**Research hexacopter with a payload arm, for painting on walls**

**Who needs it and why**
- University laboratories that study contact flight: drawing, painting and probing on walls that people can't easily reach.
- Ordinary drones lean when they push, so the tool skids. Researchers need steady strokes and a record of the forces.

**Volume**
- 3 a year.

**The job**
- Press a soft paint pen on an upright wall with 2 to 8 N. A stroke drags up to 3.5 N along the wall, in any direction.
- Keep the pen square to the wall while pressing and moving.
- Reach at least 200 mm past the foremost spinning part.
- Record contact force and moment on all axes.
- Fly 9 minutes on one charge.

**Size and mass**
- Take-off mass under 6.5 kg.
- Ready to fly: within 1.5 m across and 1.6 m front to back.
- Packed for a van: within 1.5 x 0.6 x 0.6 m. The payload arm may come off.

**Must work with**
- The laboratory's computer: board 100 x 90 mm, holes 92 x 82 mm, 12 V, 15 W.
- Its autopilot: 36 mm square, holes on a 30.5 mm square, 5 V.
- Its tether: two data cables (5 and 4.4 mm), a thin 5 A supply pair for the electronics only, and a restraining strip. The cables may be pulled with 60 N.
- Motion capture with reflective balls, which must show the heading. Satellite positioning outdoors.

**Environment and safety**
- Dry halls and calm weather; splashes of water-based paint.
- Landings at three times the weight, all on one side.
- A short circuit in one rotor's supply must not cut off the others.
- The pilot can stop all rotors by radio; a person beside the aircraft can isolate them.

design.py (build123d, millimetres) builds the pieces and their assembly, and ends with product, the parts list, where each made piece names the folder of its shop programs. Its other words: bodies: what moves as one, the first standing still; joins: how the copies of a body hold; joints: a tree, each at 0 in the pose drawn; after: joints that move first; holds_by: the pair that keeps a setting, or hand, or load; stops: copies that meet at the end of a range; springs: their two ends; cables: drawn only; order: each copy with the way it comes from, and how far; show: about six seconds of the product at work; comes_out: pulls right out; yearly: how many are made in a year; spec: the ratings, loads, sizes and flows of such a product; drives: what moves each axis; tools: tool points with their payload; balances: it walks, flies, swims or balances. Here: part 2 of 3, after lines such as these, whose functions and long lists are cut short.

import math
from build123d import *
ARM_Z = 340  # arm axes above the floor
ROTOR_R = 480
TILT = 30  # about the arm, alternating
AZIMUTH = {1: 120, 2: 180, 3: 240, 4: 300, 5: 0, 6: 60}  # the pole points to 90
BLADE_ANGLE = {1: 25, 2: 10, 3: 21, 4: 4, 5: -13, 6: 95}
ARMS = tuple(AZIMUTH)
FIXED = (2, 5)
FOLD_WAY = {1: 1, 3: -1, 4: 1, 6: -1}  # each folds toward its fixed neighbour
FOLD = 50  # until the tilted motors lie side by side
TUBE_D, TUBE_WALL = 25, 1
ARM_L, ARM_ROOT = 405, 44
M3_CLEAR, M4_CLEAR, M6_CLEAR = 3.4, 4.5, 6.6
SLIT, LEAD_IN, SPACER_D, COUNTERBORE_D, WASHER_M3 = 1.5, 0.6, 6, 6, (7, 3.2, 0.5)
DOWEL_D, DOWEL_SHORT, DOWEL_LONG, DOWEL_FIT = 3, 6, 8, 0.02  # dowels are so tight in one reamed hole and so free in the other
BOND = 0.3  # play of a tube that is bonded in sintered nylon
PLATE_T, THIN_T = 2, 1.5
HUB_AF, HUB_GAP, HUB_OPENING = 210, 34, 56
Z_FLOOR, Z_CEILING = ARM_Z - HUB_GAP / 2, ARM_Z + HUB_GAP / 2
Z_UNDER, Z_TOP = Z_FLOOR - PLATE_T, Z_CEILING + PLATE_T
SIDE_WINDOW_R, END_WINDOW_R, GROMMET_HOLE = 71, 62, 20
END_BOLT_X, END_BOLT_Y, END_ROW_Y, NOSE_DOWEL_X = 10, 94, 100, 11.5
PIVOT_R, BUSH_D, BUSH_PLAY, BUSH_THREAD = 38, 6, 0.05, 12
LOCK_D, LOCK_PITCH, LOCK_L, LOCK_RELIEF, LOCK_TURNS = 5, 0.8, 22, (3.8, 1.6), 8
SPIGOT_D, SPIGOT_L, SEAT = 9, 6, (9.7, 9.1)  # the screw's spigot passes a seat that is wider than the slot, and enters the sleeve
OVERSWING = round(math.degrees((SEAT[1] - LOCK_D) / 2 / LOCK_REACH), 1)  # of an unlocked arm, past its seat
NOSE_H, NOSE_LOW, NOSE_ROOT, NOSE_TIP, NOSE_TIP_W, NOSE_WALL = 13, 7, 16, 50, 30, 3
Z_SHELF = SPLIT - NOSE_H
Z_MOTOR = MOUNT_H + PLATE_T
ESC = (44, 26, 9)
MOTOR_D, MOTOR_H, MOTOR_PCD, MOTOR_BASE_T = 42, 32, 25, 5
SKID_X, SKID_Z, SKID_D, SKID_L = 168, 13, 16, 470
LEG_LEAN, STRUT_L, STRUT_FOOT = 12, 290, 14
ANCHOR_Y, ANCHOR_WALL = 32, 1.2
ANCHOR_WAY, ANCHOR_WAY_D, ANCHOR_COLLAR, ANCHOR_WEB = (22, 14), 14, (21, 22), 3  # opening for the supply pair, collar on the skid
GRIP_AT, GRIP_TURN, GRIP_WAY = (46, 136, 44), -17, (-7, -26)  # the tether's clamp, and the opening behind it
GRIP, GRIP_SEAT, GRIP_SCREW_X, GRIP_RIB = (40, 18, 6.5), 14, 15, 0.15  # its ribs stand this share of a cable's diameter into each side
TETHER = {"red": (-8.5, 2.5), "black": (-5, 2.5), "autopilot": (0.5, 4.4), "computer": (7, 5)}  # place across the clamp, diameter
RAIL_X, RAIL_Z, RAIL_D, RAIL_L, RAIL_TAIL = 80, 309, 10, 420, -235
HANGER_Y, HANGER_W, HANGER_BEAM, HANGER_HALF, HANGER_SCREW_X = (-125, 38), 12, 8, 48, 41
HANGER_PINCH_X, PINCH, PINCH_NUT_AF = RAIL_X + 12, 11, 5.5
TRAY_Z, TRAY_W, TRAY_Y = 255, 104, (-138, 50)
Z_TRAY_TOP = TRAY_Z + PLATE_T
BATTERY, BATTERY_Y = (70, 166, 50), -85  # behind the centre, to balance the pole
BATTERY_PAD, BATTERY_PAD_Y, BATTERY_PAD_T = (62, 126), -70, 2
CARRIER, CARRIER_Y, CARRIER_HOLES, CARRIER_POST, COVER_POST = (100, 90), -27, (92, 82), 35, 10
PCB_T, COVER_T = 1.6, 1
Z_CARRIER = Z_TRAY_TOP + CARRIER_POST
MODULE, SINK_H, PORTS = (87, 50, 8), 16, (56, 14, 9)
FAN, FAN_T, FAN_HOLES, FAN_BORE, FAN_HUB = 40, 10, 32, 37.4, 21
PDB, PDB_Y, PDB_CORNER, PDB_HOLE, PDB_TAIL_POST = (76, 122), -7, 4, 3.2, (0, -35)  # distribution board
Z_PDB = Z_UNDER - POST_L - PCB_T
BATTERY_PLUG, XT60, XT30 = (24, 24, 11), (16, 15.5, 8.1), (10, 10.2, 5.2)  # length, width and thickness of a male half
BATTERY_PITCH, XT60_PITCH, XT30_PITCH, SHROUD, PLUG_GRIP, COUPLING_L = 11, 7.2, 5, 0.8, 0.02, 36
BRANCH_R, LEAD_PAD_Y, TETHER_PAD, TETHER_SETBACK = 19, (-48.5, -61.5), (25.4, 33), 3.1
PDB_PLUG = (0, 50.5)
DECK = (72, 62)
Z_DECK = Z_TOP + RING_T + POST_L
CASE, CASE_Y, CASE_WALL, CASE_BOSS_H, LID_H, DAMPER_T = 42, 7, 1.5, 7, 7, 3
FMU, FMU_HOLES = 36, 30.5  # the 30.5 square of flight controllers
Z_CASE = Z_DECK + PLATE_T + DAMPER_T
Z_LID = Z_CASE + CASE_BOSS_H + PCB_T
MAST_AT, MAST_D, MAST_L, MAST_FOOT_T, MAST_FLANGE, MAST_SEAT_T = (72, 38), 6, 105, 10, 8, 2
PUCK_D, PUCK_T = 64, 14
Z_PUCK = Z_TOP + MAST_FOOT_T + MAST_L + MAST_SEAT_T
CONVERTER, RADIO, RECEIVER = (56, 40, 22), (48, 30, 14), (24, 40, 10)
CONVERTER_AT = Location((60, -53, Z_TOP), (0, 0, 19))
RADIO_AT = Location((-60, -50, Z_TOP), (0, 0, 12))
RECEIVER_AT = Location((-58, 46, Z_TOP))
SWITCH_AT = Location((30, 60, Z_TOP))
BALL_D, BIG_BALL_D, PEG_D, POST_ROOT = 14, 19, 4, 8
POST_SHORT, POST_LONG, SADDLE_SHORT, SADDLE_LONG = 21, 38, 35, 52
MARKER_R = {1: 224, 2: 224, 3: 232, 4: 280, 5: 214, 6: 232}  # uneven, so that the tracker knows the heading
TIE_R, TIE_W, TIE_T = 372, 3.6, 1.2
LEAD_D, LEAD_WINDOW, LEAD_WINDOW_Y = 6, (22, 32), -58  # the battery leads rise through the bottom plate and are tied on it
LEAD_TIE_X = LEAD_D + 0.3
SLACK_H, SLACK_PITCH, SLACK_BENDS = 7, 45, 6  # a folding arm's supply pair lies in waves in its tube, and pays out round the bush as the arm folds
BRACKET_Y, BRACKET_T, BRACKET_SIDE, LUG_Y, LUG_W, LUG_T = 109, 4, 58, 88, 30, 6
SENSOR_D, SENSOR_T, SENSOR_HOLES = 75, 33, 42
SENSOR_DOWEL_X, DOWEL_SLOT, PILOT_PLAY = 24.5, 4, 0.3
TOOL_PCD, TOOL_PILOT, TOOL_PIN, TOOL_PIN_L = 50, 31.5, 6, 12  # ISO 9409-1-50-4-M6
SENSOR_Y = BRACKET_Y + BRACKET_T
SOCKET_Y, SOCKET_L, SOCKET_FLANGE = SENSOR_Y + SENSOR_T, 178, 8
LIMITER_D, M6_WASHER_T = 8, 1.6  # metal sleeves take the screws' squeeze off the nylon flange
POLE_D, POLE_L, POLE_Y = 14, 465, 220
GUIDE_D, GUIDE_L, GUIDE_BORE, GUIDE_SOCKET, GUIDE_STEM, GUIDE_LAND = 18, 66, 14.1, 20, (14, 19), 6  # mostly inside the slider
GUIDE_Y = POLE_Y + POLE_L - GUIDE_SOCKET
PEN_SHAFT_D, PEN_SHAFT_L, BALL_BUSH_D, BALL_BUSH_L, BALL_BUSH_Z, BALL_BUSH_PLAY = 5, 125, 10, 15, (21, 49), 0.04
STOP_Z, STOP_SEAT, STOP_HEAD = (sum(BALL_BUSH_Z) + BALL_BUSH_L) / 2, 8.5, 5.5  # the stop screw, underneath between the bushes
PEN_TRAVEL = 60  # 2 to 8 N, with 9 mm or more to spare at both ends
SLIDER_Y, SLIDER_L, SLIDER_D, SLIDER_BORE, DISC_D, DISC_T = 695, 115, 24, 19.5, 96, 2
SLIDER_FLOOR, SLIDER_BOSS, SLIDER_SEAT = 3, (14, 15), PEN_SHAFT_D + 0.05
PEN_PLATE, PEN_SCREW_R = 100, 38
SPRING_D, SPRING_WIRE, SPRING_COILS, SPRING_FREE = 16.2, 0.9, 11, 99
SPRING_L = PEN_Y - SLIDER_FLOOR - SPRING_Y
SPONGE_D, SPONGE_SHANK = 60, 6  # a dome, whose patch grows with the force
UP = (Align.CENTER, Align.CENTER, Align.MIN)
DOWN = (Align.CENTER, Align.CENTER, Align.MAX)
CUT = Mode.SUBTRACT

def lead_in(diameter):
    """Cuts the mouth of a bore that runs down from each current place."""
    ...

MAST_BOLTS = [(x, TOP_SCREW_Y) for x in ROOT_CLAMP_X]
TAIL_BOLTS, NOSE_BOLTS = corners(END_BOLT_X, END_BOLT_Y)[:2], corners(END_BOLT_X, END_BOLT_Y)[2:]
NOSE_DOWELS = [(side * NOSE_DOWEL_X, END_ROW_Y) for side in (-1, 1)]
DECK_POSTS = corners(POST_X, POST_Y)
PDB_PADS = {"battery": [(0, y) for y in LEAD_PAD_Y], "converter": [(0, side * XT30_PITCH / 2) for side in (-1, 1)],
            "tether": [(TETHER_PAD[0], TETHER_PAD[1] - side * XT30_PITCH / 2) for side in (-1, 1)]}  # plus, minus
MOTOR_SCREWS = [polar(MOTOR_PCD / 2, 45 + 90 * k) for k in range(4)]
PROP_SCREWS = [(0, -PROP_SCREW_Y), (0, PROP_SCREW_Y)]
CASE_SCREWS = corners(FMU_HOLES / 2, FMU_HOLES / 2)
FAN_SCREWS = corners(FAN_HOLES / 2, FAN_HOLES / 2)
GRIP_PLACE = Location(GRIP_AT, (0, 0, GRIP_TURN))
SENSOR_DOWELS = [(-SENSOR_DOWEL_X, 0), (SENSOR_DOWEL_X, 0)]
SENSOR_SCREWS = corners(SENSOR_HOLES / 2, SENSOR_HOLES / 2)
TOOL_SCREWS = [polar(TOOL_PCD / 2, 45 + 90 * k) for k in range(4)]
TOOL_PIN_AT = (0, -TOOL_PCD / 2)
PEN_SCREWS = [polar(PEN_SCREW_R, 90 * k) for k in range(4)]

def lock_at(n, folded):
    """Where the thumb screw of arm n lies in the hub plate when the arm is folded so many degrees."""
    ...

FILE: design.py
# ================================================================ on the hub
def make_autopilot_deck():
    with BuildPart() as deck:
        with BuildSketch():
            RectangleRounded(*DECK, 5)
            with Locations((0, CASE_Y - CASE / 2 - 7)):
                SlotOverall(26, 9, mode=CUT)  # way for the six signal leads
            with Locations(*DECK_POSTS):
                Circle(M3_CLEAR / 2, mode=CUT)
        extrude(amount=PLATE_T)
    return deck.part


def make_autopilot_damper():
    with BuildPart() as pad:
        with BuildSketch():
            RectangleRounded(FMU, FMU, 4)
            Circle(9, mode=CUT)
        extrude(amount=DAMPER_T)
    return pad.part


def make_autopilot_case():
    with BuildPart() as case:
        with BuildSketch():
            RectangleRounded(CASE, CASE, 4)
        extrude(amount=CASE_BOSS_H + PCB_T)
        with BuildSketch(Plane.XY.offset(CASE_WALL)):
            RectangleRounded(CASE - 2 * CASE_WALL, CASE - 2 * CASE_WALL, 4 - CASE_WALL)
        extrude(amount=CASE, mode=CUT)
        with Locations(*CASE_SCREWS):
            Cylinder(3.2, CASE_BOSS_H, align=UP)
            Cylinder(2.3 / 2, CASE_BOSS_H, align=UP, mode=CUT)
    return case.part


def make_autopilot_lid():
    with BuildPart() as lid:
        with BuildSketch():
            RectangleRounded(CASE, CASE, 4)
        extrude(amount=LID_H)
        chamfer(lid.edges().group_by(Axis.Z)[-1], 0.8)
        with BuildSketch():
            RectangleRounded(CASE - 2 * CASE_WALL, CASE - 2 * CASE_WALL, 4 - CASE_WALL)
            Rectangle(CASE + 2, 22)  # windows for the plugs
            Rectangle(22, CASE + 2)
        extrude(amount=LID_H - 2, mode=CUT)
        with Locations(*CASE_SCREWS):
            Cylinder(3.6, LID_H - 1, align=UP)
        with Locations(*[(x, y, LID_H) for x, y in CASE_SCREWS]):
            CounterBoreHole(3.2 / 2, 3, 2)
    return lid.part


def make_autopilot():
    with BuildPart() as board:
        with BuildSketch():
            RectangleRounded(FMU, FMU, 2)
            with Locations(*CASE_SCREWS):
                Circle(3.2 / 2, mode=CUT)
        extrude(amount=PCB_T)
        with Locations((0, 0, PCB_T)):
            Box(13, 13, 1.5, align=UP)
            with PolarLocations(FMU / 2, 4):
                Box(5, 20, 4.2, align=(Align.MAX, Align.CENTER, Align.MIN))  # sockets
    return board.part


def make_converter():
    with BuildPart() as case:
        Box(*CONVERTER, align=UP)
        fillet(case.edges().filter_by(Axis.Z), 2)
        with Locations((0, 0, CONVERTER[2])), GridLocations(5.4, 0, 9, 1):
            Box(3.4, CONVERTER[1], 16, mode=CUT)
    return case.part


def cased(size, edge):
    with BuildPart() as case:
        Box(*size, align=UP)
        fillet(case.edges().filter_by(Axis.Z), 2 * edge)
        fillet(case.edges().group_by(Axis.Z)[-1], edge)
    return case.part


def make_telemetry_radio():
    return cased(RADIO, 2)


def make_pilot_receiver():
    return cased(RECEIVER, 1.5)


def make_radio_antenna():
    with BuildPart() as antenna:
        Cylinder(2.5, 38, align=UP)
        fillet(antenna.edges().sort_by(Axis.Z)[-1], 2)
        Cylinder(4, 9, align=UP)
    return antenna.part


def make_arming_switch():
    with BuildPart() as switch:
        Box(12, 12, 9, align=UP)
        Cylinder(4, 13, align=UP)
        fillet(switch.edges().sort_by(Axis.Z)[-1], 1)
    return switch.part


def make_mast_foot():
    """Under two of the top plate's screws, which clamp through metal sleeves bonded in it; the mast stands on its z axis."""
    bolts = [(x - MAST_AT[0], y - MAST_AT[1]) for x, y in MAST_BOLTS]
    with BuildPart() as foot:
        with BuildSketch() as outline:
            with Locations(*bolts, *[(x, y - 7) for x, y in bolts]):  # with a heel behind each
                Circle(5.5)
            Circle(9.5)
            make_hull(outline.edges())
            with Locations(*bolts):
                Circle((SPACER_D + BOND) / 2, mode=CUT)
        extrude(amount=MAST_FLANGE)
        Cone(9, 5.5, MAST_FOOT_T + 20, align=UP)
        with Locations((0, 0, MAST_FOOT_T)):
            Cylinder((MAST_D + 0.2) / 2, 20, align=UP, mode=CUT)
        with Locations((0, 0, MAST_FOOT_T + 20)):
            lead_in(MAST_D + 0.2)
    return foot.part


def make_mast():
    with BuildPart() as mast:
        Cylinder(MAST_D / 2, MAST_L, align=UP)
    return mast.part


def make_mast_seat():
    with BuildPart() as seat:
        Cylinder(20, MAST_SEAT_T, align=UP)
        Cone(5, 6, 10, align=DOWN)
        Cylinder((MAST_D + 0.2) / 2, 10, align=DOWN, mode=CUT)
        with Locations(Location((0, 0, -10), (180, 0, 0))):
            lead_in(MAST_D + 0.2)
    return seat.part


def make_satellite_receiver():
    with BuildPart() as puck:
        Cylinder(PUCK_D / 2, PUCK_T, align=UP)
        fillet(puck.edges().sort_by(Axis.Z)[-1], 7)
        fillet(puck.edges().sort_by(Axis.Z)[0], 3)
    return puck.part


def marker_post(height):
    with BuildPart() as post:
        Cylinder(6, 2, align=UP)
        Cone(POST_ROOT / 2, PEG_D / 2, height - BIG_BALL_D / 2 - 0.2, align=UP)
        Cylinder((PEG_D - 0.1) / 2, height, align=UP)
        chamfer(post.edges().sort_by(Axis.Z)[-1], LEAD_IN)
    return post.part


def make_short_marker_post():
    return marker_post(POST_SHORT)


def make_long_marker_post():
    return marker_post(POST_LONG)


def marker_saddle(height):
    """Sits on an arm's tube, which runs along x."""
    with BuildPart() as saddle:
        with BuildSketch(Plane.YZ):
            Circle(TUBE_D / 2 + 2)
            with Locations((0, 4)):
                Rectangle(TUBE_D + 4, TUBE_D, align=(Align.CENTER, Align.MIN), mode=Mode.INTERSECT)
        extrude(amount=8, both=True)
        with Locations((0, 0, TUBE_D / 2)):
            Cone(POST_ROOT / 2, PEG_D / 2, height - (TUBE_D + BALL_D) / 2 - 0.2, align=UP)
        Cylinder((PEG_D - 0.1) / 2, height, align=UP)
        chamfer(saddle.edges().sort_by(Axis.Z)[-1], LEAD_IN)
        Cylinder(TUBE_D / 2 + 0.02, 20, rotation=(0, 90, 0), mode=CUT)
    return saddle.part


def make_short_marker_saddle():
    return marker_saddle(SADDLE_SHORT)


def make_long_marker_saddle():
    return marker_saddle(SADDLE_LONG)


def marker(diameter):
    with BuildPart() as ball:
        Sphere(diameter / 2)
        Cylinder(PEG_D / 2, diameter, align=DOWN, mode=CUT)
    return ball.part


def make_small_marker():
    return marker(BALL_D)


def make_large_marker():
    return marker(BIG_BALL_D)


def make_cable_tie():
    with BuildPart() as tie:
        with BuildSketch(Plane.YZ):
            Circle(TUBE_D / 2 + TIE_T)
        extrude(amount=TIE_W / 2, both=True)
        with Locations((0, 0, TUBE_D / 2)):
            Box(6.2, 6.4, 5, align=UP)
        Cylinder(TUBE_D / 2, 10, rotation=(0, 90, 0), mode=CUT)
    return tie.part


def cord_grip(width, height):
    """A cable tie drawn round a bundle, which lies under z = 0 and runs along y."""
    with BuildPart() as tie:
        with BuildSketch(Plane.XZ), Locations((0, -height / 2)):
            RectangleRounded(width + 2 * TIE_T, height + 2 * TIE_T, 0.6 + TIE_T)
            RectangleRounded(width, height, 0.6, mode=CUT)
        extrude(amount=TIE_W / 2, both=True)
        with Locations((0, 0, -height)):
            Box(6.4, 6.2, 5, align=DOWN)
    return tie.part


def make_lead_tie():
    """Round both battery leads and through the bottom plate."""
    return cord_grip(2 * LEAD_TIE_X, PLATE_T + LEAD_D)


# ================================================================ force sensor, pole and pen: z runs along the pole, y down
def make_sensor_bracket():
    with BuildPart() as bracket:
        with BuildSketch():
            RectangleRounded(BRACKET_SIDE, BRACKET_SIDE, 8)
            SlotOverall(40, 14, mode=CUT)
            with Locations(*SENSOR_SCREWS):
                Circle(M4_CLEAR / 2, mode=CUT)
            with Locations(SENSOR_DOWELS[0]):  # one of the sensor's dowels locates it, the other clocks it
                Circle((DOWEL_D + DOWEL_FIT) / 2, mode=CUT)
            with Locations(SENSOR_DOWELS[1]):
                SlotOverall(DOWEL_SLOT, DOWEL_D + DOWEL_FIT, mode=CUT)
        extrude(amount=BRACKET_T)
        with BuildSketch(), GridLocations(0, HUB_GAP - LUG_T, 1, 2):
            RectangleRounded(LUG_W, LUG_T, 1)  # lugs, between the hub plates
        extrude(amount=LUG_Y - BRACKET_Y)
        with BuildSketch(Plane.XZ), Locations(*[(x, y - BRACKET_Y) for x, y in NOSE_BOLTS]):
            Circle(3 / 2)  # tapped M3
        extrude(amount=HUB_GAP / 2, both=True, mode=CUT)
        with BuildSketch(Plane.XZ), Locations(*[(x, y - BRACKET_Y) for x, y in NOSE_DOWELS]):
            Circle((DOWEL_D - DOWEL_FIT) / 2)  # in the lower lug
        extrude(amount=-HUB_GAP / 2, mode=CUT)
    return bracket.part


def make_sensor_body():
    """The housing, with three gauged beams that carry the hub."""
    with BuildPart() as body:
        Cylinder(SENSOR_D / 2, SENSOR_T - 9, align=UP)
        chamfer(body.edges().filter_by(GeomType.CIRCLE), 1)
        with Locations((0, 0, 7)):
            Cylinder(SENSOR_D / 2 - 4, SENSOR_T, align=UP, mode=CUT)
        with Locations((0, 0, 13)):
            Cylinder(11, SENSOR_T - 8 - 13, align=UP)
            with PolarLocations(SENSOR_D / 4 + 2, 3, 90):
                Box(SENSOR_D / 2 - 10, 5, 5, align=UP)
        with Locations(*SENSOR_SCREWS):
            Cylinder(4 / 2, 6, align=UP, mode=CUT)
        with Locations(*SENSOR_DOWELS):
            Cylinder((DOWEL_D + DOWEL_FIT) / 2, DOWEL_LONG - BRACKET_T, align=UP, mode=CUT)  # its dowels slip in, with retaining compound
    return body.part


def make_sensor_tool_plate():
    with BuildPart() as plate:
        with Locations((0, 0, SENSOR_T)):
            Cylinder(SENSOR_D / 2 - 2, 8, align=DOWN)
            chamfer(plate.edges().sort_by(Axis.Z)[-1], 1)
            Cylinder(TOOL_PILOT / 2, 3, align=DOWN, mode=CUT)
            with Locations(*TOOL_SCREWS):
                Cylinder(6 / 2, 7.5, align=DOWN, mode=CUT)
            with Locations(TOOL_PIN_AT):
                Cylinder((TOOL_PIN + DOWEL_FIT) / 2, 7, align=DOWN, mode=CUT)
    return plate.part


def make_pole_socket():
    """The pole is bonded in it and comes off with it; the flange's pin clocks it on the sensor."""
    depth, bore, pilot = SOCKET_Y + SOCKET_L - POLE_Y, (POLE_D + BOND) / 2, (TOOL_PILOT - PILOT_PLAY) / 2
    with BuildPart() as socket:
        with BuildSketch(Plane.XZ):
            Polygon((5, -2), (pilot - LEAD_IN, -2), (pilot, LEAD_IN - 2), (pilot, 0), (32, 0), (32, SOCKET_FLANGE), (18, SOCKET_FLANGE),
                    (14, SOCKET_FLANGE + 7), (12, SOCKET_L - 45), (8.8, SOCKET_L), (bore + LEAD_IN, SOCKET_L), (bore, SOCKET_L - LEAD_IN),
                    (bore, SOCKET_L - depth), (5, SOCKET_L - depth), align=None)
        revolve(axis=Axis.Z)
        with Locations((0, 0, -2)):
            Cone(11, 8, SOCKET_L - depth - 4, align=UP, mode=CUT)
        with Locations(*TOOL_SCREWS):
            Cylinder((LIMITER_D + 0.2) / 2, SOCKET_FLANGE, align=UP, mode=CUT)
        with Locations(TOOL_PIN_AT):
            Cylinder((TOOL_PIN - DOWEL_FIT) / 2, SOCKET_FLANGE, align=UP, mode=CUT)  # reamed
    return socket.part


def make_pen_guide():
    """Bonded on the pole. Two ball bushes are bonded against the land between them, which is tapped for the stop screw."""
    (rear, front), (stem, stem_l), seat = BALL_BUSH_Z, GUIDE_STEM, (BALL_BUSH_D + BALL_BUSH_PLAY) / 2
    with BuildPart() as guide:
        Cylinder(GUIDE_D / 2, GUIDE_L - stem_l, align=UP)
        chamfer(guide.edges().filter_by(GeomType.CIRCLE), 1)
        Cylinder(stem / 2, GUIDE_L, align=UP)
        Cylinder(GUIDE_LAND / 2, GUIDE_L, align=UP, mode=CUT)
        Cylinder(GUIDE_BORE / 2, GUIDE_SOCKET, align=UP, mode=CUT)
        Cylinder(seat, rear + BALL_BUSH_L, align=UP, mode=CUT)
        with Locations((0, 0, front)):
            Cylinder(seat, GUIDE_L, align=UP, mode=CUT)
        with Locations(Location((0, STOP_SEAT, STOP_Z), (-90, 0, 0))):
            Cylinder(COUNTERBORE_D / 2, GUIDE_D, align=UP, mode=CUT)
            Cylinder(3 / 2, STOP_SEAT, align=DOWN, mode=CUT)  # tapped M3
    return guide.part


def make_ball_bush():
    with BuildPart() as bush:
        Cylinder(BALL_BUSH_D / 2, BALL_BUSH_L, align=UP)
        chamfer(bush.edges().filter_by(GeomType.CIRCLE), 0.2)
        Cylinder(PEN_SHAFT_D / 2 + 0.02, BALL_BUSH_L, align=UP, mode=CUT)
    return bush.part


def make_pen_slider():
    """Rides on the shaft that is bonded in its boss; its tube keeps paint off the bushes and runs clear of the guide."""
    floor, disc, bore, (boss, boss_l) = SLIDER_L - SLIDER_FLOOR, SLIDER_L - DISC_T, SLIDER_BORE / 2, SLIDER_BOSS
    with BuildPart() as slider:
        with BuildSketch(Plane.XZ):
            Polygon((bore + LEAD_IN, 0), (SLIDER_D / 2, 0), (SLIDER_D / 2, disc - 4), (SLIDER_D / 2 + 4, disc), (DISC_D / 2, disc), (DISC_D / 2, SLIDER_L),
                    (SLIDER_SEAT / 2, SLIDER_L), (SLIDER_SEAT / 2, floor - boss_l), (boss / 2 - LEAD_IN, floor - boss_l), (boss / 2, floor - boss_l + 2), (boss / 2, floor),
                    (bore, floor), (bore, LEAD_IN), align=None)
        revolve(axis=Axis.Z)
        with Locations(*[(x, y, SLIDER_L) for x, y in PEN_SCREWS]):
            Cylinder(3.5, 10.5, align=DOWN)
            Cylinder(2.3 / 2, 9, align=DOWN, mode=CUT)
        with BuildSketch(Plane.XZ), Locations((0, GUIDE_Y + STOP_Z - SLIDER_Y + PEN_TRAVEL / 2)):  # this slot stops the pen, and keeps it from turning
            SlotOverall(PEN_TRAVEL + STOP_HEAD, STOP_HEAD + 0.5, rotation=90)
        extrude(amount=-SLIDER_D, mode=CUT)
    return slider.part


def make_pen_spring():
    with BuildPart() as spring:
        Cylinder(SPRING_D / 2, SPRING_L, align=UP)
        Cylinder(SPRING_D / 2 - SPRING_WIRE, SPRING_L, align=UP, mode=CUT)
    return spring.part


def make_pen_plate():
    with BuildPart() as plate:
        with BuildSketch():
            RectangleRounded(PEN_PLATE, PEN_PLATE, 2)
            with Locations(*PEN_SCREWS):
                Circle(M3_CLEAR / 2, mode=CUT)
        extrude(amount=THIN_T)
    return plate.part


def make_sponge():
    with BuildPart() as sponge:
        with BuildSketch(Plane.XZ):
            with Locations((0, SPONGE_SHANK)):
                Circle(SPONGE_D / 2)
                Rectangle(SPONGE_D, SPONGE_D, align=(Align.MIN, Align.MIN), mode=Mode.INTERSECT)
            Rectangle(SPONGE_D / 2, SPONGE_SHANK, align=(Align.MIN, Align.MIN))
        revolve(axis=Axis.Z)
    return sponge.part


# ================================================================ standard parts
def cap_screw(length):
    """ISO 4762 M3."""
    with BuildPart() as screw:
        Cylinder(5.5 / 2, 3, align=UP)
        chamfer(screw.edges().sort_by(Axis.Z)[-1], 0.25)
        Cylinder(3 / 2, length, align=DOWN)
        with BuildSketch(Plane.XY.offset(3)):
            RegularPolygon(2.5 / 2, 6, major_radius=False)
        extrude(amount=-1.6, mode=CUT)
    return screw.part


def domed_screw(diameter, length, head, height, key):
    """ISO 7380 button head, or a pan head."""
    with BuildPart() as screw:
        with BuildSketch(Plane.XZ):
            Polygon((0, -length), (diameter / 2, -length), (diameter / 2, 0), (head / 2, 0), (head / 2, 0.15 * height), (0.42 * head, 0.5 * height), (0.25 * head, height), (0, height), align=None)
        revolve(axis=Axis.Z)
        with BuildSketch(Plane.XY.offset(height)):
            RegularPolygon(key / 2, 6, major_radius=False)
        extrude(amount=-0.6 * height, mode=CUT)
    return screw.part


def lock_nut(diameter, flats, hexagon, height):
    """ISO 10511."""
    with BuildPart() as nut:
        with BuildSketch():
            RegularPolygon(flats / 2, 6, major_radius=False)
        extrude(amount=hexagon)
        Cylinder(flats / 2 - 0.2, height, align=UP)
        Cylinder(diameter / 2, height, align=UP, mode=CUT)
    return nut.part


def sleeve_part(outside, bore, length, align=UP):
    with BuildPart() as part:
        Cylinder(outside / 2, length, align=align)
        Cylinder(bore / 2, length, align=align, mode=CUT)
    return part.part


def standoff(length, stud=0):
    with BuildPart() as post:
        with BuildSketch():
            RegularPolygon(5.5 / 2, 6, major_radius=False, rotation=30)
        extrude(amount=length)
        with Locations((0, 0, length)):
            Cylinder(3 / 2, stud or length, align=DOWN, mode=CUT)
        if stud:
            Cylinder(3 / 2, stud, align=DOWN)
    return post.part


def dowel(diameter, length):
    with BuildPart() as pin:
        Cylinder(diameter / 2, length, align=UP)
        chamfer(pin.edges().filter_by(GeomType.CIRCLE), diameter / 10)
    return pin.part


# ================================================================ places
def hand(n):
    """+1 where the thrust leans toward rising azimuth; those rotors turn clockwise."""
    return 1 if n % 2 else -1


def arm_at(n):
    return Location((0, 0, ARM_Z), (0, 0, AZIMUTH[n]))


def mount_at(n):
    return arm_at(n) * Location((ROTOR_R, 0, 0), (-TILT * hand(n), 0, 0))


def motor_at(n):
    return mount_at(n) * Pos(0, 0, Z_MOTOR)


def rotor_at(n):
    return motor_at(n) * Rot(0, 0, BLADE_ANGLE[n])


def pivot_at(n):
    return arm_at(n) * Pos(PIVOT_R, 0, 0)


def leg_at(side):
    """On the skid's axis, with z up the strut."""
    return Rot(0, 0, 90 - 90 * side) * Location((SKID_X, 0, SKID_Z), (0, -LEG_LEAN, 0))


def pole_at(y):
    return Location((0, y, ARM_Z), (-90, 0, 0))


def mated(place, size):
    """Where the other half of a plug sits."""
    return place * Location((1.5 * size[0], 0, 0), (0, 180, 0))


def spot(place, x=0, y=0, z=0):
    return [round(v, 3) for v in (place * Pos(x, y, z)).position]


def way(place, x=0, y=0, z=0):
    return [round(v, 5) for v in ((place * Pos(x, y, z)).position - place.position).normalized()]


SIDES = (-1, 1)
HERE = Location()
FLIP = Rot(180, 0, 0)
ALONG_X, ALONG_Y, UPRIGHT = Rot(0, 90, 0), Rot(-90, 0, 0), Rot(0, -90, 0)
UPPER_HALF, LOWER_HALF = Location(Plane((0, 0, 0), (0, 1, 0), (1, 0, 0))), Location(Plane((0, 0, 0), (0, -1, 0), (1, 0, 0)))
HANGING = Location(Plane((0, 0, 0), (0, 0, -1), (0, -1, 0)))  # x down, y across
PINCHES = [Pos(side * HANGER_PINCH_X, y, RAIL_Z) * FLIP for y in HANGER_Y for side in SIDES]
SHORT_POSTS = [(0, -80, Z_TOP), (7, -4, Z_LID + LID_H)]
LONG_POSTS = [(-54, -75, Z_TOP), (0, END_BOLT_Y + 2, Z_TOP), (*MAST_AT, Z_PUCK + PUCK_T), (6, HANGER_Y[0], Z_TRAY_TOP + HANGER_BEAM)]
SMALL_MARKERS = [*[arm_at(n) * Pos(MARKER_R[n], 0, SADDLE_LONG if n == 6 else SADDLE_SHORT) for n in ARMS],
                 Pos(SHORT_POSTS[0]) * Pos(0, 0, POST_SHORT), *[Pos(p) * Pos(0, 0, POST_LONG) for p in LONG_POSTS[:2]]]
LARGE_MARKERS = [Pos(SHORT_POSTS[1]) * Pos(0, 0, POST_SHORT), *[Pos(p) * Pos(0, 0, POST_LONG) for p in LONG_POSTS[2:]]]
ANCHOR_AT = Pos(SKID_X, ANCHOR_Y, SKID_Z)
CLAMP_AT = ANCHOR_AT * GRIP_PLACE
CARRIER_AT = Pos(0, CARRIER_Y, Z_CARRIER)
FAN_AT = CARRIER_AT * Pos(0, 0, FAN_T - SINK_H - MODULE[2]) * FLIP * Rot(0, 0, 90)
Z_PADS = Z_PDB + PCB_T
ARM_SOCKETS = {n: arm_at(n) * Pos(BRANCH_R, 0, Z_PADS - ARM_Z) * UPRIGHT for n in ARMS}
CONVERTER_SOCKET = Pos(0, 0, Z_PADS) * UPRIGHT
TETHER_INLET = Pos(TETHER_PAD[0] + TETHER_SETBACK, TETHER_PAD[1], Z_PADS + XT30[2] / 2) * FLIP
STOP_AT = pole_at(GUIDE_Y) * Pos(0, STOP_SEAT, STOP_Z) * ALONG_Y
SIDE_PORTS, FRONT_PORTS = CARRIER_AT * Location((CARRIER[0] / 2, 0, PCB_T), (0, 0, -90)), CARRIER_AT * Pos(0, CARRIER[1] / 2, PCB_T)
FMU_AT = Pos(0, CASE_Y, Z_CASE + CASE_BOSS_H)
BATTERY_AT = Pos(0, BATTERY_Y, TRAY_Z - BATTERY_PAD_T)
COUPLING_AT, BATTERY_PLUG_AT, INLET_AT = Pos(-13, -198, 149) * HANGING, Pos(-11, -198, 73) * HANGING, Pos(57, -150, 257) * HANGING
BALANCE_PLUG_AT = Pos(-6, -217, 207) * Rot(0, 0, -110) * Rot(0, 40, 0)
TETHER_PLUGS = [Pos(600, 168, 5), Location((610, 305, 5), (0, 0, -35)), Location((560, 520, 5), (0, 0, 50))]


# ================================================================ wiring
# Rails:
#   22.2 V, 120 A rated and 180 A peak: the battery alone (200 A), through plugs of 200 A, leads of 10 mm2 and the shunt of the distribution
#     board, to six branches. Each has a 40 A fuse, an XT60 plug, a pair of 2.5 mm2 in a braided sleeve through its arm, and a speed controller
#     of 35 A with three phase leads to its motor. All these leads are silicone for 200 C. No common fuse can stop all six rotors at once.
#   22.2 V, 4 A, for the electronics: from the battery's rail or from the tether's thin red and black pair (a 5 A ground supply, 1 mm2, XT30 plug, 5 A fuse), each
#     through a diode. Neither source feeds the other, and the tether never feeds the rotors: as drawn, with the battery unplugged, they and its inlet are dead.
#   12 V, 5 A: the converter, fed from that rail through a 4 A fuse and an XT30 plug; it feeds the computer, which feeds its fan and the force sensor.
#   5 V, 2 A: the regulator on the distribution board, behind a 1 A fuse; it feeds the autopilot, which feeds both radios and the satellite receiver.
# Signals: one lead from the autopilot to each speed controller; the battery's current and voltage to the autopilot in its supply lead;
#   the force sensor and the autopilot to the computer; two data cables of the tether to computer and autopilot.
# Stop: the arming switch and the pilot's kill switch end the signals to all six controllers; the battery's plug isolates them.
# The pack has no cut-off of its own, which would drop the aircraft: the autopilot reads its voltage and lands before it is empty.
# The motors have no brakes or encoders.
def body_of(n):
    return "frame" if n in FIXED else f"arm {n}"


def cable(d, colour, first, points, last, sheath="plastic"):
    """A point is (x, y, z) on the frame, or (body, place, direction); first and last are the directions at the two ends."""
    points = [p if isinstance(p[0], str) else ("frame", p, None) for p in points]
    at = [Vector(p[1]) for p in points]
    ways = [first, *[way(HERE, *((b - a).normalized() + (c - b).normalized())) for a, b, c in zip(at, at[1:], at[2:])], last]
    return {"d": d, "finish": f"{SHEATH[colour]} {sheath}", "through": [[body, list(place), list(own or w)] for (body, place, own), w in zip(points, ways)]}


X, Y, Z, NX, NY, NZ = (1, 0, 0), (0, 1, 0), (0, 0, 1), (-1, 0, 0), (0, -1, 0), (0, 0, -1)
FMU_PIN = PCB_T + 2.1
PORT_Z = PORTS[2] / 2
POLES = ((-1, "red"), (1, "black"))
SHEATH = {"red": "#c8301e", "black": "#18181a", "white": "#e6e6e2", "yellow": "#e8b820", "grey": "#8c8c88"}


def arm_cables(n):
    arm, mount, body = arm_at(n), mount_at(n), body_of(n)
    out, up = way(arm, 1), way(mount, z=1)
    inward, esc_z = way(arm, -1), Z_SHELF + ESC[2] / 2 + 1
    waves = [(ARM_ROOT + 6, 6), *[(ARM_ROOT + 6 + k * SLACK_PITCH, (-1) ** k * SLACK_H) for k in range(1, SLACK_BENDS + 1) if n in FOLD_WAY]]
    leads = [cable(3.5, colour, Z, [spot(mated(ARM_SOCKETS[n], XT60), 0, side * XT60_PITCH / 2), (body, spot(arm, BRANCH_R + 12, side * 5, 7), out),
                                    *[(body, spot(arm, x, side * 5, z), out) for x, z in waves], (body, spot(mount, -70, side * 4.5, -6.5), out),
                                    (body, spot(mount, -ESC[0] / 2, side * 4, esc_z), out)], out) for side, colour in POLES]
    pin, side = 3.2 * ((3, 2, 1, 6, 5, 4).index(n) - 2.5), FOLD_WAY.get(n, 1)
    signal = cable(1.6, "white", NY, [spot(FMU_AT, pin, -FMU / 2, FMU_PIN), ("frame", (pin, -21, Z_DECK + 5), NZ), (pin, -19, Z_TOP + 3), spot(arm, 24, side * 4, 11.5),
                                      (body, spot(arm, PIVOT_R, side * 4.2, 9.8), out), (body, spot(arm, ARM_ROOT + 12, side, 9), out),
                                      (body, spot(mount, -70, 0, -5), out), (body, spot(mount, -ESC[0] / 2, 0, esc_z), out)], out)
    spare = cable(1.6, "black", inward, [(body, spot(mount, -ESC[0] / 2, 8, esc_z), inward), (body, spot(mount, -30, 8, -12), way(mount, -1, 0, -1.5)),  # the programming lead, tied back
                                         (body, spot(mount, -42, 6, -17), inward), (body, spot(mount, -76, 2, -17), inward), (body, spot(arm, TIE_R - 12, 0, -25.5), inward),
                                         (body, spot(arm, TIE_R - 12, 0, -13.5), out), (body, spot(arm, TIE_R - TIE_W / 2, 0, -13.5), out)], out)
    phases = [cable(2.3, "black", inward, [(body, spot(mount, -8, y, Z_SHELF + ESC[2] + 1.2), inward), (body, spot(mount, -20.5, y, -1.5), inward), (body, spot(mount, -28, y, 6), up),
                                           (body, spot(mount, 0.5 - MOTOR_D / 2, y, Z_MOTOR + 3.5), out)], out) for y in (-2.5, 0, 2.5)]
    return [*leads, signal, spare, *phases]


def through_clamp(name):
    return [("frame", spot(CLAMP_AT, TETHER[name][0], end * GRIP[1] / 2), way(CLAMP_AT, y=1)) for end in SIDES]


def power_cables(side, colour):
    k, s, small, (across, thin) = (side + 1) // 2, side * BATTERY_PITCH / 2, side * XT30_PITCH / 2, TETHER[colour]
    return [
        cable(LEAD_D, colour, NY, [spot(BATTERY_AT, 8 + s, -BATTERY[1] / 2, -9), (s + 1, -193, 220), (s - 10, -198, 175), spot(COUPLING_AT, 0, s)], NZ),
        cable(LEAD_D, colour, NZ, [spot(COUPLING_AT, COUPLING_L, s), (s - 14, -198, 95), spot(BATTERY_PLUG_AT, 0, s)], NZ),
        cable(LEAD_D, colour, Z, [(*PDB_PADS["battery"][k], Z_PADS), ("frame", (side * 4.5 - 1.5, LEAD_PAD_Y[k] - 20, Z_PADS + 23 - 3 * k), NY),
                                  ("frame", (side * LEAD_D / 2, -END_ROW_Y, Z_FLOOR + LEAD_D / 2), NY), (12 + 3 * side, 2 * side - 128, 324), (42 + 4 * side, 2 * side - 147, 298), spot(INLET_AT, 0, s)], NZ),
        cable(2, colour, Z, [spot(mated(CONVERTER_SOCKET, XT30), 0, small), (2, small, 352), (18, small - 4, Z_TOP + 8), (37 + small / 2, small - 12, Z_TOP + 8),
                             spot(CONVERTER_AT, 3 * side - 12, CONVERTER[1] / 2, 7)], way(CONVERTER_AT, y=-1)),
        cable(thin, colour, X, [spot(mated(TETHER_INLET, XT30), 0, small), ("frame", (RAIL_X - 10, 26 - side * 1.5, Z_UNDER - 3.5), X),
                                ("frame", (100, 26 - side * 1.5, Z_UNDER - 3.5), X), (116, 23 - side * 1.5, 324), (122 + side * 1.5, 15, 341),
                                ("frame", (124 + side * 1.5, 0, ARM_Z + TUBE_D / 2 + 1.5), NY), (125 + side * 1.5, -15, 340), (127 + side * 1.5, -20, 270), (140 + side * 1.5, -20, 160),
                                (168 + side * 1.5, -22, 66), ("frame", spot(ANCHOR_AT, ANCHOR_WAY[0] + side * 1.5, 0, ANCHOR_WAY[1]), Y), spot(CLAMP_AT, across, GRIP_WAY[1] - 3, -5),
                                *through_clamp(colour), (262, 218 - 2 * side, 22), (384, 172 - 2 * side, 2), spot(TETHER_PLUGS[0], 0, small)], X),
        cable(2.5, ("yellow", "black")[k], way(CONVERTER_AT, 1), [spot(CONVERTER_AT, CONVERTER[0] / 2, 3 * side - 4, 9), (114 + 2 * side, -66, 368), (94, 2 * side - 110, 361), (50, 2 * side - 122, 357),
                                                                  (28, 2 * side - 116, 322), (54, 2 * side - 86, 297), (68, 2 * side - 58, 297), spot(SIDE_PORTS, 18 + 2 * side, -2, PORT_Z)], NX),
    ]

CABLES = [
    *[c for n in ARMS for c in arm_cables(n)],
    *[c for pole in POLES for c in power_cables(*pole)],
    cable(4, "yellow", NY, [spot(BATTERY_AT, 20, -BATTERY[1] / 2, -34), (10, -196, 218), spot(BALANCE_PLUG_AT)], way(BALANCE_PLUG_AT, 1)),
    cable(2.2, "black", Y, [(PDB_PLUG[0], PDB_Y + PDB[1] / 2, Z_PADS + 2), ("frame", (3, END_WINDOW_R + 1, Z_FLOOR), Z), ("frame", (3, END_WINDOW_R, Z_TOP), Z), (5, 48, 383), spot(FMU_AT, 5, FMU / 2, FMU_PIN)], NY),
    cable(2, "white", Y, [spot(FMU_AT, -5, FMU / 2, FMU_PIN), (-5, 50, 383), ("frame", (-3, END_WINDOW_R, Z_TOP), NZ), ("frame", (-3, END_WINDOW_R, Z_UNDER), NZ), (-10, 53, 301), spot(FRONT_PORTS, -18, -2, PORT_Z)], NY),
    cable(4.4, "grey", NZ, [spot(pole_at(SENSOR_Y), 0, SENSOR_D / 2, 12), (4, 102, 277), (14, 56, 293), spot(FRONT_PORTS, 18, -2, PORT_Z)], NY),
    cable(1.6, "red", X, [spot(FAN_AT, 0, -FAN / 2, 1), ("frame", spot(CARRIER_AT, MODULE[0] / 2 - 2, 0, -13), X), spot(CARRIER_AT, CARRIER[0] / 2 - 2.5)], Z),
    cable(2.5, "white", NZ, [(MAST_AT[0] - 22, MAST_AT[1], Z_PUCK), (MAST_AT[0] - 7, MAST_AT[1], 452), (MAST_AT[0] - 7, MAST_AT[1] - 1, 410), (48, 20, 388), spot(FMU_AT, FMU / 2, 1, FMU_PIN)], NX),
    cable(1.6, "black", NY, [spot(SWITCH_AT, 0, -6, 5), (35, 36, 374), (33, 20, 384), spot(FMU_AT, FMU / 2, 7, FMU_PIN)], NX),
    cable(2, "red", way(RADIO_AT, y=1), [spot(RADIO_AT, 10, RADIO[1] / 2, 8), (-46, -8, 378), spot(FMU_AT, -FMU / 2, -5, FMU_PIN)], X),
    cable(1.6, "red", NY, [spot(RECEIVER_AT, 0, -RECEIVER[1] / 2, 6), (-48, 13, 377), spot(FMU_AT, -FMU / 2, 5, FMU_PIN)], X),
    cable(TETHER["computer"][1], "grey", X, [spot(SIDE_PORTS, 0, -2, PORT_Z), (82, -40, 289), (121, -46, 266), (151, -30, 225), (166, -26, 133), (186, -18, 66), (207, 4, 33), (228, 50, 38),
                                             (229, 104, 58), *through_clamp("computer"), (304, 280, 66), (390, 376, 60), (480, 440, 14), spot(TETHER_PLUGS[2])], way(TETHER_PLUGS[2], 1)),
    cable(TETHER["autopilot"][1], "grey", X, [spot(FMU_AT, FMU / 2, -6, FMU_PIN), (60, -4, 386), (110, -18, 370), (137, -22, 332), (162, -22, 244), (179, -22, 127), (192, -10, 68), (208, 14, 42),
                                              (222, 56, 48), (221, 106, 62), *through_clamp("autopilot"), (298, 282, 72), (385, 366, 70), (479, 380, 38), (560, 338, 8), spot(TETHER_PLUGS[1])],
          way(TETHER_PLUGS[1], 1)),
    cable(3, "white", Z, [(SKID_X + 9.5, 186, SKID_Z), (SKID_X, 187, SKID_Z + 9.5), (SKID_X - 9.5, 189, SKID_Z), ("frame", (SKID_X, 190, SKID_Z - 9.5), X),  # the restraint, knotted round the skid
                          (234, 188, 2), (336, 189, 2), (431, 214, 2), (593, 238, 2), (650, 252, 2)], X, "fabric"),
]


# ================================================================ product
def names(piece, first, last=None):
    return [f"{piece}-{k}" for k in range(first, (last or first) + 1)]


def share(piece, k, each=1):
    """The copies of the k-th arm, leg or hanger."""
    return names(piece, each * (k - 1) + 1, each * k)


def made(piece, material, finish, **more):
    return {piece: {"folder": piece.lower().replace(" ", "_"), "material": material, "finish": finish, **more}}


def bought(piece, name, material, finish, grams, **more):
    return {piece: {"bought": name, "material": material, "finish": finish, "grams": grams, **more}}


def tapped(d, pitch, ends, male=False):
    return [{"male": male, "d": d, "pitch": pitch, "from": list(a), "to": list(b)} for a, b in ends]


LAMINATE, ALUMINIUM, HARD_ALUMINIUM = "phenolic laminate", "aluminium 6061-T6", "aluminium 7075-T6"
CARBON, ORANGE, BLACK, NYLON, WHITE = "#1b1b1d plastic", "#e08a1e anodised", "black anodised", "black plastic", "white plastic"
MOTOR = "brushless outrunner motor 3510, 475 KV, 22.2 V 30 A, shaft 4"
COMPUTER = "embedded computer with graphics processor, carrier and heat sink, 12 V 15 W"
SENSOR = "six-axis force and torque sensor 75 x 33, digital, 12 V"
FAN_UNIT = "axial fan 40 x 40 x 10, 12 V, 11 m3/h"
ARM_TUBE = f"carbon fibre tube 25 x 23 x {ARM_L}, cut and drilled to order"
RADIO_UNIT = "telemetry radio 900 MHz with antenna, 5 V"
FOLDS = {n: k for k, n in enumerate(FOLD_WAY, 1)}


def sleeve_of(n):
    same = [m for m in FOLD_WAY if FOLD_WAY[m] == FOLD_WAY[n]]
    return f"{'Left' if FOLD_WAY[n] > 0 else 'Right'} fold sleeve-{same.index(n) + 1}"


def propeller_of(n):
    return f"{'CW' if hand(n) > 0 else 'CCW'} propeller-{(n + 1) // 2}"


def tube_of(n):
    return f"{'CW' if hand(n) > 0 else 'CCW'} arm tube-{(n + 1) // 2}"


def saddle_of(n):
    return "Long marker saddle-1" if n == 6 else f"Short marker saddle-{n}"


def motor_fixed(n):
    return [f"Motor base-{n}", f"Motor stator-{n}", *share("Motor bearing", n, 3)]


def motor_turning(n):
    return [f"Motor bell-{n}", f"Motor flux ring-{n}", f"Motor clip-{n}"]


def put(copies, origin=None, travel=60, **more):
    step = {"put": [copies] if isinstance(copies, str) else copies, **more}
    return {**step, "from": list(origin), "travel": travel} if origin else step


def group(name, *steps):
    return {"group": name, "steps": list(steps)}


def arm_steps(n):
    up, down, inner = way(mount_at(n), z=1), way(mount_at(n), z=-1), way(arm_at(n), -1)
    root = [put(sleeve_of(n), inner, 70), put(f"Tilt pin-{6 + FOLDS[n]}", NZ, 20), put(f"Lock nut-{FOLDS[n]}", Z, 30)] if n in FOLDS else []
    return [
        group(f"drive {n}", put(f"Motor plate-{n}"), put(motor_fixed(n) + motor_turning(n), up, 20), put(share("Motor screw", n, 4), down, 20)),
        group(f"shelf {n}", put(f"Controller plate-{n}"), put(f"Speed controller-{n}", up, 20)),
        group(f"arm {n}", put(f"Motor mount-{n}"), put(f"Tilt pin-{n}", up, 20), put(f"@drive {n}", up, 30), put([f"Mount nose-{n}", *share("Mount spacer", n, 2)], down, 20), put(f"@shelf {n}", down, 30),
              put(share("Mount bolt", n, 4), up), put(share("Mount nut", n, 4), down, 20), put(tube_of(n), down, 50), put(share("Clamp cap", n, 2), down, 40),
              put(share("Clamp screw", n, 4), down, 30), *root, put(saddle_of(n), Z, 20), put(f"Small marker-{n}", Z, 20), put(f"Cable tie-{n}", in_place="tied")),
    ]


def leg_steps(k, side):
    leg = leg_at(side)
    down = way(leg, z=-1)
    extra = [put("Tether anchor-1", Y, 220), put(names("Anchor insert", 1, 2), Z, 20), put("Skid pad-1", NY, 140)] if side > 0 else [put("Skid pad-2", Y, 220)]
    return [group(f"leg {k}", put(f"Leg bracket-{k}"), put(f"Payload rail-{k}", NY, 220), put(f"Leg strut-{k}", down, 50), put(share("Leg screw", k, 2), way(leg, y=-1), 30),
                  put(f"Leg sleeve-{k}", down, 270), put(f"Skid tee-{k}", down, 50), put(f"Skid-{k}", NY, 280), *extra,
                  put(f"Skid cap-{2 * k - 1}", NY, 40), put(f"Skid cap-{2 * k}", Y, 40))]


def arm_copies(n):
    return [tube_of(n), sleeve_of(n), f"Lock nut-{FOLDS[n]}", f"Tilt pin-{6 + FOLDS[n]}", saddle_of(n), *motor_fixed(n),
            *[f"{piece}-{n}" for piece in ("Tilt pin", "Motor mount", "Motor plate", "Mount nose", "Controller plate", "Speed controller", "Small marker", "Cable tie")],
            *[c for piece, each in (("Clamp cap", 2), ("Clamp screw", 4), ("Mount spacer", 2), ("Mount bolt", 4), ("Mount nut", 4), ("Motor screw", 4)) for c in share(piece, n, each)]]


COMPUTER_PARTS = ["Computer carrier-1", "Computer module-1", "Computer heat sink-1", *names("Computer ports", 1, 2)]
ROOT_PINS = [*names("Long dowel", 1, 2), *names("Short dowel", 1, 2)]  # of the four root saddles; the long ones enter the tubes
PEN_PARTS = ["Pen slider-1", "Pen shaft-1", "Pen plate-1", "Sponge-1", "Pen spring-1", *names("Pen screw", 1, 4)]
ROTOR_SPEED = 8000 * 6  # degrees a second, loaded
SPIN = {**{f"rotor {n}": 360 for n in ARMS}, "fan": 360}

product = {
    "name": "Fully actuated painting hexacopter drone with a force-sensing pole",
    "yearly": 3,
    "pieces": {
        **made("Top plate", HARD_ALUMINIUM, BLACK), **made("Bottom plate", HARD_ALUMINIUM, BLACK), **made("Motor plate", HARD_ALUMINIUM, BLACK),
        **made("Thumb screw", HARD_ALUMINIUM, BLACK, threads=tapped(LOCK_D, LOCK_PITCH, [((0, 0, -SPIGOT_L - LOCK_RELIEF[1]), (0, 0, -LOCK_L))], True)),
        **made("Controller plate", LAMINATE, CARBON), **made("Battery tray", LAMINATE, CARBON), **made("Autopilot deck", LAMINATE, CARBON),
        **made("Pen plate", LAMINATE, CARBON), **made("Computer cover", LAMINATE, CARBON),
        **made("Hub ring", ALUMINIUM, ORANGE), **made("Motor mount", ALUMINIUM, ORANGE), **made("Clamp cap", ALUMINIUM, ORANGE), **made("Mount nose", ALUMINIUM, ORANGE),
        **made("Root saddle", ALUMINIUM, BLACK), **made("Root clamp", ALUMINIUM, BLACK), **made("Leg bracket", ALUMINIUM, BLACK), **made("Sensor bracket", ALUMINIUM, BLACK), **made("Pen guide", ALUMINIUM, BLACK),
        **made("Hub bush", ALUMINIUM, "aluminium"), **made("Propeller washer", ALUMINIUM, "aluminium"), **made("Mast", HARD_ALUMINIUM, "aluminium"),
        **made("Right fold sleeve", "PA12", NYLON), **made("Left fold sleeve", "PA12", NYLON), **made("Leg sleeve", "PA12", NYLON), **made("Skid tee", "PA12", NYLON),
        **made("Tether anchor", "PA12", NYLON), **made("Tether clamp", "PA12", NYLON), **made("Battery hanger", "PA12", "#4a4a4c plastic"), **made("Mast foot", "PA12", NYLON), **made("Mast seat", "PA12", NYLON),
        **made("Short marker post", "PA12", NYLON), **made("Long marker post", "PA12", NYLON), **made("Short marker saddle", "PA12", NYLON), **made("Long marker saddle", "PA12", NYLON),
        **made("Autopilot case", "PA12", WHITE), **made("Autopilot lid", "PA12", WHITE), **made("Pole socket", "PA12", "#3d3128 plastic"), **made("Pen slider", "PA12", WHITE),
        **made("Skid pad", "foam", "black foam"), **made("Battery pad", "foam", "black foam"), **made("Autopilot damper", "foam", "black foam"),
        **made("Pen spring", "stainless steel 304", "stainless steel"), **made("Distribution board", "FR4", "green plastic"),
        **bought("CW arm tube", f"{ARM_TUBE}, right-handed", "carbon fibre", "#262628 plastic", 47),
        **bought("CCW arm tube", f"{ARM_TUBE}, left-handed", "carbon fibre", "#262628 plastic", 47),
        **bought("Leg strut", f"carbon fibre tube 25 x 23 x {STRUT_L}", "carbon fibre", CARBON, 34),
        **bought("Skid", f"carbon fibre tube 16 x 14 x {SKID_L}", "carbon fibre", CARBON, 34),
        **bought("Payload rail", f"carbon fibre tube 10 x 8 x {RAIL_L}", "carbon fibre", CARBON, 18),
        **bought("Pole", f"carbon fibre tube 14 x 12 x {POLE_L}", "carbon fibre", "#3a3028 plastic", 29),
        **bought("Ball bush", "linear ball bush 5 x 10 x 15, standard, 167 N", "bearing steel", "ground steel", 4),
        **bought("Pen shaft", f"hardened and ground linear shaft 5 h6 x {PEN_SHAFT_L}, stainless, 58 HRC", "stainless steel 440C", "ground steel", 19),
        **bought("Sponge", "open-cell foam dauber, dome 60 x 36", "foam", "black foam", 2.2),
        **bought("Motor base", MOTOR, "aluminium 7075", "aluminium", 16, threads=tapped(3, 0.5, [((x, y, 0), (x, y, MOTOR_BASE_T)) for x, y in MOTOR_SCREWS])),
        **bought("Motor stator", MOTOR, "copper on silicon steel", "copper", 51),
        **bought("Motor bearing", MOTOR, "bearing steel", "steel", 1),
        **bought("Motor bell", MOTOR, "aluminium and steel", "aluminium", 14, threads=tapped(3, 0.5, [((x, y, MOTOR_H), (x, y, 26.5)) for x, y in PROP_SCREWS])),
        **bought("Motor flux ring", MOTOR, "steel with neodymium magnets", "black paint", 36),
        **bought("Motor clip", MOTOR, "spring steel", "blackened steel", 0.1),
        **bought("CW propeller", "carbon propeller 14 x 4.8, clockwise", "carbon fibre", "#55544f plastic", 20),
        **bought("CCW propeller", "carbon propeller 14 x 4.8, anticlockwise", "carbon fibre", "#55544f plastic", 20),
        **bought("Speed controller", "brushless speed controller 35 A, 22.2 V", "aluminium", "grey anodised", 32),
        **bought("Battery", "lithium polymer battery 6S 22.2 V 8 Ah 25C with balance lead", "lithium polymer", "#17191c plastic", 1150),
        **bought("Battery strap", "hook-and-loop battery strap 20 x 350 with buckle", "fabric", "#5a1a1e fabric", 6, flexible=True),
        **bought("Lead coupling", "two-pole battery plug and socket with 6.5 mm contacts, mated, 200 A", "nylon", "#2038b8 plastic", 20),
        **bought("Power plug", "keyed two-pole battery plug with 6.5 mm contacts, 200 A", "nylon", "#e8a830 plastic", 11),
        **bought("Power socket", "keyed two-pole battery socket with 6.5 mm contacts, anti-spark, 200 A", "nylon", "#e8a830 plastic", 11),
        **bought("Arm socket", "XT60 socket, upright on a board, 30 A, 60 A peak", "nylon and brass", "#e8a830 plastic", 3.5),
        **bought("Arm plug", "XT60 plug, 30 A, 60 A peak", "nylon and brass", "#e8a830 plastic", 3.3),
        **bought("Converter socket", "XT30 socket, upright on a board, 15 A", "nylon and brass", "#e8a830 plastic", 0.9),
        **bought("Tether inlet", "XT30 plug, lying on a board, 15 A", "nylon and brass", "#e8a830 plastic", 1.3),
        **bought("Tether socket", "XT30 socket, 15 A", "nylon and brass", "#e8a830 plastic", 0.9),
        **bought("Supply plug", "XT30 plug, 15 A", "nylon and brass", "#e8a830 plastic", 0.9),
        **bought("Balance plug", "JST-XH plug, 7 poles", "nylon", WHITE, 1),
        **bought("Data plug", "data cable plug", "PVC", "grey plastic", 4),
        **bought("Computer carrier", COMPUTER, "FR4", "#1f4a24 plastic", 48), **bought("Computer module", COMPUTER, "aluminium", "dark grey anodised", 70),
        **bought("Computer heat sink", COMPUTER, "aluminium", BLACK, 51, threads=tapped(3, 0.5, [((x, y, FAN_T - SINK_H), (x, y, 0)) for x, y in FAN_SCREWS])),
        **bought("Computer ports", COMPUTER, "steel", "steel", 8),
        **bought("Fan frame", FAN_UNIT, "pbt, glass-filled", NYLON, 9.9), **bought("Fan rotor", FAN_UNIT, "pbt, glass-filled, on a steel ring magnet", "dark grey plastic", 6.8),
        **bought("Autopilot", "autopilot board 36 x 36 with inertial sensors, 5 V", "FR4", "#e8dcd0 plastic", 11),
        **bought("Converter", "DC-DC converter 24 V to 12 V 5 A, finned case", "aluminium", "aluminium", 70),
        **bought("Telemetry radio", RADIO_UNIT, "ABS", "#6a141c plastic", 22), **bought("Radio antenna", RADIO_UNIT, "rubber", NYLON, 4),
        **bought("Pilot receiver", "radio control receiver 2.4 GHz, 5 V", "ABS", "#4a1218 plastic", 12),
        **bought("Satellite receiver", "satellite receiver with compass, 5 V", "ABS", "#2c2c2a plastic", 33),
        **bought("Arming switch", "arming push switch with lamp", "ABS", "#d8a8a0 plastic", 2),
        **bought("Sensor body", SENSOR, "aluminium 7075", "#2e2a28 anodised", 170, threads=tapped(4, 0.7, [((x, y, 0), (x, y, 6)) for x, y in SENSOR_SCREWS])),
        **bought("Sensor tool plate", SENSOR, "aluminium 7075", "aluminium", 85, threads=tapped(6, 1, [((x, y, SENSOR_T), (x, y, SENSOR_T - 7.5)) for x, y in TOOL_SCREWS])),
        **bought("Small marker", "reflective marker ball 14", "ABS", "#e6e6e2 plastic", 1.4), **bought("Large marker", "reflective marker ball 19", "ABS", "#e6e6e2 plastic", 3.5),
        **bought("Skid cap", "rubber end cap for tube 16", "rubber", "black rubber", 9),
        **bought("Cable tie", "cable tie 3.6 x 140, nylon, 180 N", "pa66", NYLON, 0.7, flexible=True),
        **bought("Lead tie", "cable tie 3.6 x 140, nylon, 180 N, as cord grip", "pa66", NYLON, 0.4, flexible=True),
        **bought("Grommet", "rubber grommet for hole 20, panel 2, bore 15", "rubber", "black rubber", 1.6),
        **bought("Mount spacer", f"aluminium round spacer M3 x {NOSE_H}, plain, outside 6", "aluminium", BLACK, 0.7),
        **bought("Foot sleeve", f"aluminium round spacer M3 x {MAST_FLANGE}, plain, outside 6", "aluminium", BLACK, 0.4),
        **bought("Flange sleeve", "round spacer M6 x 8, plain, outside 8, stainless steel", "stainless steel 304", "stainless steel", 1),
        **bought("Board standoff", "hexagon standoff M3 x 10, female-female, 5.5 across flats, aluminium", "aluminium", "aluminium", 0.6, threads=tapped(3, 0.5, [((0, 0, 0), (0, 0, 5)), ((0, 0, 10), (0, 0, 5))])),
        **bought("Carrier standoff", "hexagon standoff M3 x 35, female-female, 5.5 across flats, aluminium", "aluminium", "aluminium", 2, threads=tapped(3, 0.5, [((0, 0, 0), (0, 0, 10)), ((0, 0, 35), (0, 0, 25))])),
        **bought("Cover standoff", "male-female hexagon standoff M3 x 10 + 6, 5.5 across flats, aluminium", "aluminium", "aluminium", 0.7,
                 threads=tapped(3, 0.5, [((0, 0, 10), (0, 0, 4))]) + tapped(3, 0.5, [((0, 0, 0), (0, 0, -6))], True)),
        # Screws in metal threads without a lock nut are set with thread lock.
        **{piece: {"bought": name, "finish": "blackened steel"} for piece, name in (
            ("Saddle screw", "ISO4762 M3x20"), ("Leg bolt", "ISO4762 M3x16"), ("Mast bolt", "ISO4762 M3x16"), ("Mount bolt", "ISO4762 M3x30"), ("Stop screw", "ISO4762 M3x5"),
            ("Clamp screw", "ISO4762 M3x12"), ("Propeller screw", "ISO4762 M3x12"), ("Anchor screw", "ISO4762 M3x12"), ("Pinch screw", "ISO4762 M3x16"), ("Leg screw", "ISO4762 M3x16"),
            ("Motor screw", "ISO7380 M3x6"), ("Board screw", "ISO7380 M3x6"), ("Post screw", "ISO7380 M3x6"), ("Hub screw", "ISO7380 M3x8"), ("Bracket screw", "ISO7380 M3x8"),
            ("Ring screw", "ISO7380 M3x10"), ("Fan screw", "ISO7380 M3x14"), ("Sensor screw", "ISO7380 M4x8"), ("Socket screw", "ISO7380 M6x16"),
            ("Socket washer", "ISO7089 M6"), ("Washer", "ISO7089 M3"), ("Case screw", "TAPPING 2.9x13"), ("Pen screw", "TAPPING 2.9x9.5"),
            ("Mount nut", "ISO10511 M3"), ("Pinch nut", "ISO10511 M3"), ("Lock nut", "ISO7040 M5"))},
        "Hanger insert": {"bought": "INSERT M3x5"}, "Anchor insert": {"bought": "INSERT M3x5"}, "Flange pin": {"bought": f"ISO2338 {TOOL_PIN}x{TOOL_PIN_L}"},
        **{piece: {"bought": f"ISO2338 {DOWEL_D}x{length}"} for piece, length in (("Tilt pin", DOWEL_SHORT), ("Short dowel", DOWEL_SHORT), ("Long dowel", DOWEL_LONG))},
    },
    "bodies": {
        "frame": ["Bottom plate-1"],
        **{f"arm {n}": arm_copies(n) for n in FOLDS},
        **{f"lock {n}": [f"Thumb screw-{k}"] for n, k in FOLDS.items()},
        **{f"rotor {n}": [*motor_turning(n), propeller_of(n), f"Propeller washer-{n}", *share("Propeller screw", n, 2)] for n in ARMS},
        "fan": ["Fan rotor-1"],
        "pen": PEN_PARTS,
    },
    "joins": [
        *[[tube_of(n), other, "clamp"] for n in ARMS for other in (f"Motor mount-{n}", *share("Clamp cap", n, 2))],
        *[[tube_of(n), clamp, "clamp"] for k, n in enumerate(FIXED, 1) for clamp in (f"Root saddle-{k}", f"Root saddle-{k + 2}", *share("Root clamp", k, 2))],
        *[[pin, saddle, "press"] for pin, saddle in zip(ROOT_PINS, names("Root saddle", 1, 4))],
        *[join for n, k in FOLDS.items() for join in ([tube_of(n), sleeve_of(n), "glue"], [f"Tilt pin-{6 + k}", sleeve_of(n), "press"], [f"Lock nut-{k}", sleeve_of(n), "glue"])],
        *[join for n in ARMS for join in ([f"Speed controller-{n}", f"Controller plate-{n}", "glue"], [saddle_of(n), tube_of(n), "glue"],
                                          [f"Small marker-{n}", saddle_of(n), "glue"], [f"Cable tie-{n}", tube_of(n), "tie"], [f"Tilt pin-{n}", f"Motor mount-{n}", "press"],
                                          [f"Arm socket-{n}", "Distribution board-1", "solder"], [f"Arm plug-{n}", f"Arm socket-{n}", "press"])],
        ["Converter socket-1", "Distribution board-1", "solder"], ["Supply plug-1", "Converter socket-1", "press"],
        ["Tether inlet-1", "Distribution board-1", "solder"], ["Tether socket-1", "Tether inlet-1", "press"],
        *[join for k in (3, 4) for join in ([f"Short dowel-{k}", "Sensor bracket-1", "press"], [f"Long dowel-{k}", "Sensor body-1", "glue"])],
        *[join for k in (1, 2) for join in (
            [f"Leg strut-{k}", f"Leg bracket-{k}", "clamp"], [f"Payload rail-{k}", f"Leg bracket-{k}", "glue"], [f"Leg sleeve-{k}", f"Leg strut-{k}", "glue"],
            [f"Leg strut-{k}", f"Skid tee-{k}", "glue"], [f"Skid-{k}", f"Skid tee-{k}", "glue"],
            *[[cap, f"Skid-{k}", "press"] for cap in share("Skid cap", k, 2)], [f"Skid pad-{k}", f"Skid-{3 - k}", "glue"],
            *[[f"Battery hanger-{k}", rail, "clamp"] for rail in names("Payload rail", 1, 2)], *[[insert, f"Battery hanger-{k}", "press"] for insert in share("Hanger insert", k, 2)],
            [f"Battery strap-{k}", "Battery-1", "tie"], [f"Battery strap-{k}", "Battery tray-1", "tie"],
            [f"Anchor insert-{k}", "Tether anchor-1", "press"], [f"Ball bush-{k}", "Pen guide-1", "glue"])],
        *[[f"{a}-1", f"{b}-1", "glue"] for a, b in (
            ("Battery pad", "Battery tray"), ("Autopilot damper", "Autopilot deck"), ("Autopilot case", "Autopilot damper"), ("Mast", "Mast foot"), ("Mast seat", "Mast"),
            ("Satellite receiver", "Mast seat"), ("Converter", "Top plate"), ("Telemetry radio", "Top plate"), ("Pilot receiver", "Top plate"), ("Arming switch", "Top plate"),
            ("Pole", "Pole socket"), ("Pen guide", "Pole"), ("Pen shaft", "Pen slider"), ("Sponge", "Pen plate"))],
        *[[post, f"{base}-1", "glue"] for post, base in zip(names("Short marker post", 1, 2) + names("Long marker post", 1, 4),
                                                            ("Top plate", "Autopilot lid", "Top plate", "Top plate", "Satellite receiver", "Battery hanger"))],
        *[[ball, post, "glue"] for ball, post in zip(names("Small marker", 7, 9) + names("Large marker", 1, 3),
                                                     ["Short marker post-1", *names("Long marker post", 1, 2), "Short marker post-2", *names("Long marker post", 3, 4)])],
        *[[sleeve, "Mast foot-1", "glue"] for sleeve in names("Foot sleeve", 1, 2)], *[[sleeve, "Pole socket-1", "glue"] for sleeve in names("Flange sleeve", 1, 4)],
        ["Lead tie-1", "Bottom plate-1", "tie"], ["Tether anchor-1", "Skid-2", "glue"], ["Flange pin-1", "Pole socket-1", "press"],
    ],
    "joints": [
        # A fold moves once its thumb screw is eight turns out and its propeller lies along the arm.
        *[{"name": f"fold {n}", "type": "hinge", "on": "frame", "moves": f"arm {n}", "at": spot(pivot_at(n)), "axis": [0, 0, FOLD_WAY[n]], "range": [-OVERSWING, FOLD],
           "after": {f"lock {n}": LOCK_TURNS * 360, f"rotor {n}": hand(n) * BLADE_ANGLE[n]}, "holds_by": [f"Thumb screw-{k}", "Bottom plate-1"]} for n, k in FOLDS.items()],
        *[{"name": f"lock {n}", "type": "screw", "on": f"arm {n}", "moves": f"lock {n}", "at": [*lock_at(n, 0), Z_UNDER], "axis": [0, 0, -1], "pitch": LOCK_PITCH,
           "range": [0, 15 * 360], "comes_out": True} for n in FOLDS],
        *[{"name": f"rotor {n}", "type": "hinge", "on": body_of(n), "moves": f"rotor {n}", "at": spot(motor_at(n)), "axis": way(motor_at(n), z=-hand(n))} for n in ARMS],
        {"name": "fan", "type": "hinge", "on": "frame", "moves": "fan", "at": spot(FAN_AT), "axis": way(FAN_AT, z=1)},
        {"name": "pen", "type": "slide", "on": "frame", "moves": "pen", "at": [0, SLIDER_Y, ARM_Z], "axis": [0, -1, 0], "range": [0, PEN_TRAVEL], "holds_by": "load"},
    ],
    "stops": [
        *[{"joint": f"fold {n}", "at": at, "between": [f"Thumb screw-{k}", "Bottom plate-1"]} for n, k in FOLDS.items() for at in (-OVERSWING, FOLD)],
        *[{"joint": "pen", "at": at, "between": ["Pen slider-1", "Stop screw-1"]} for at in (0, PEN_TRAVEL)],
    ],
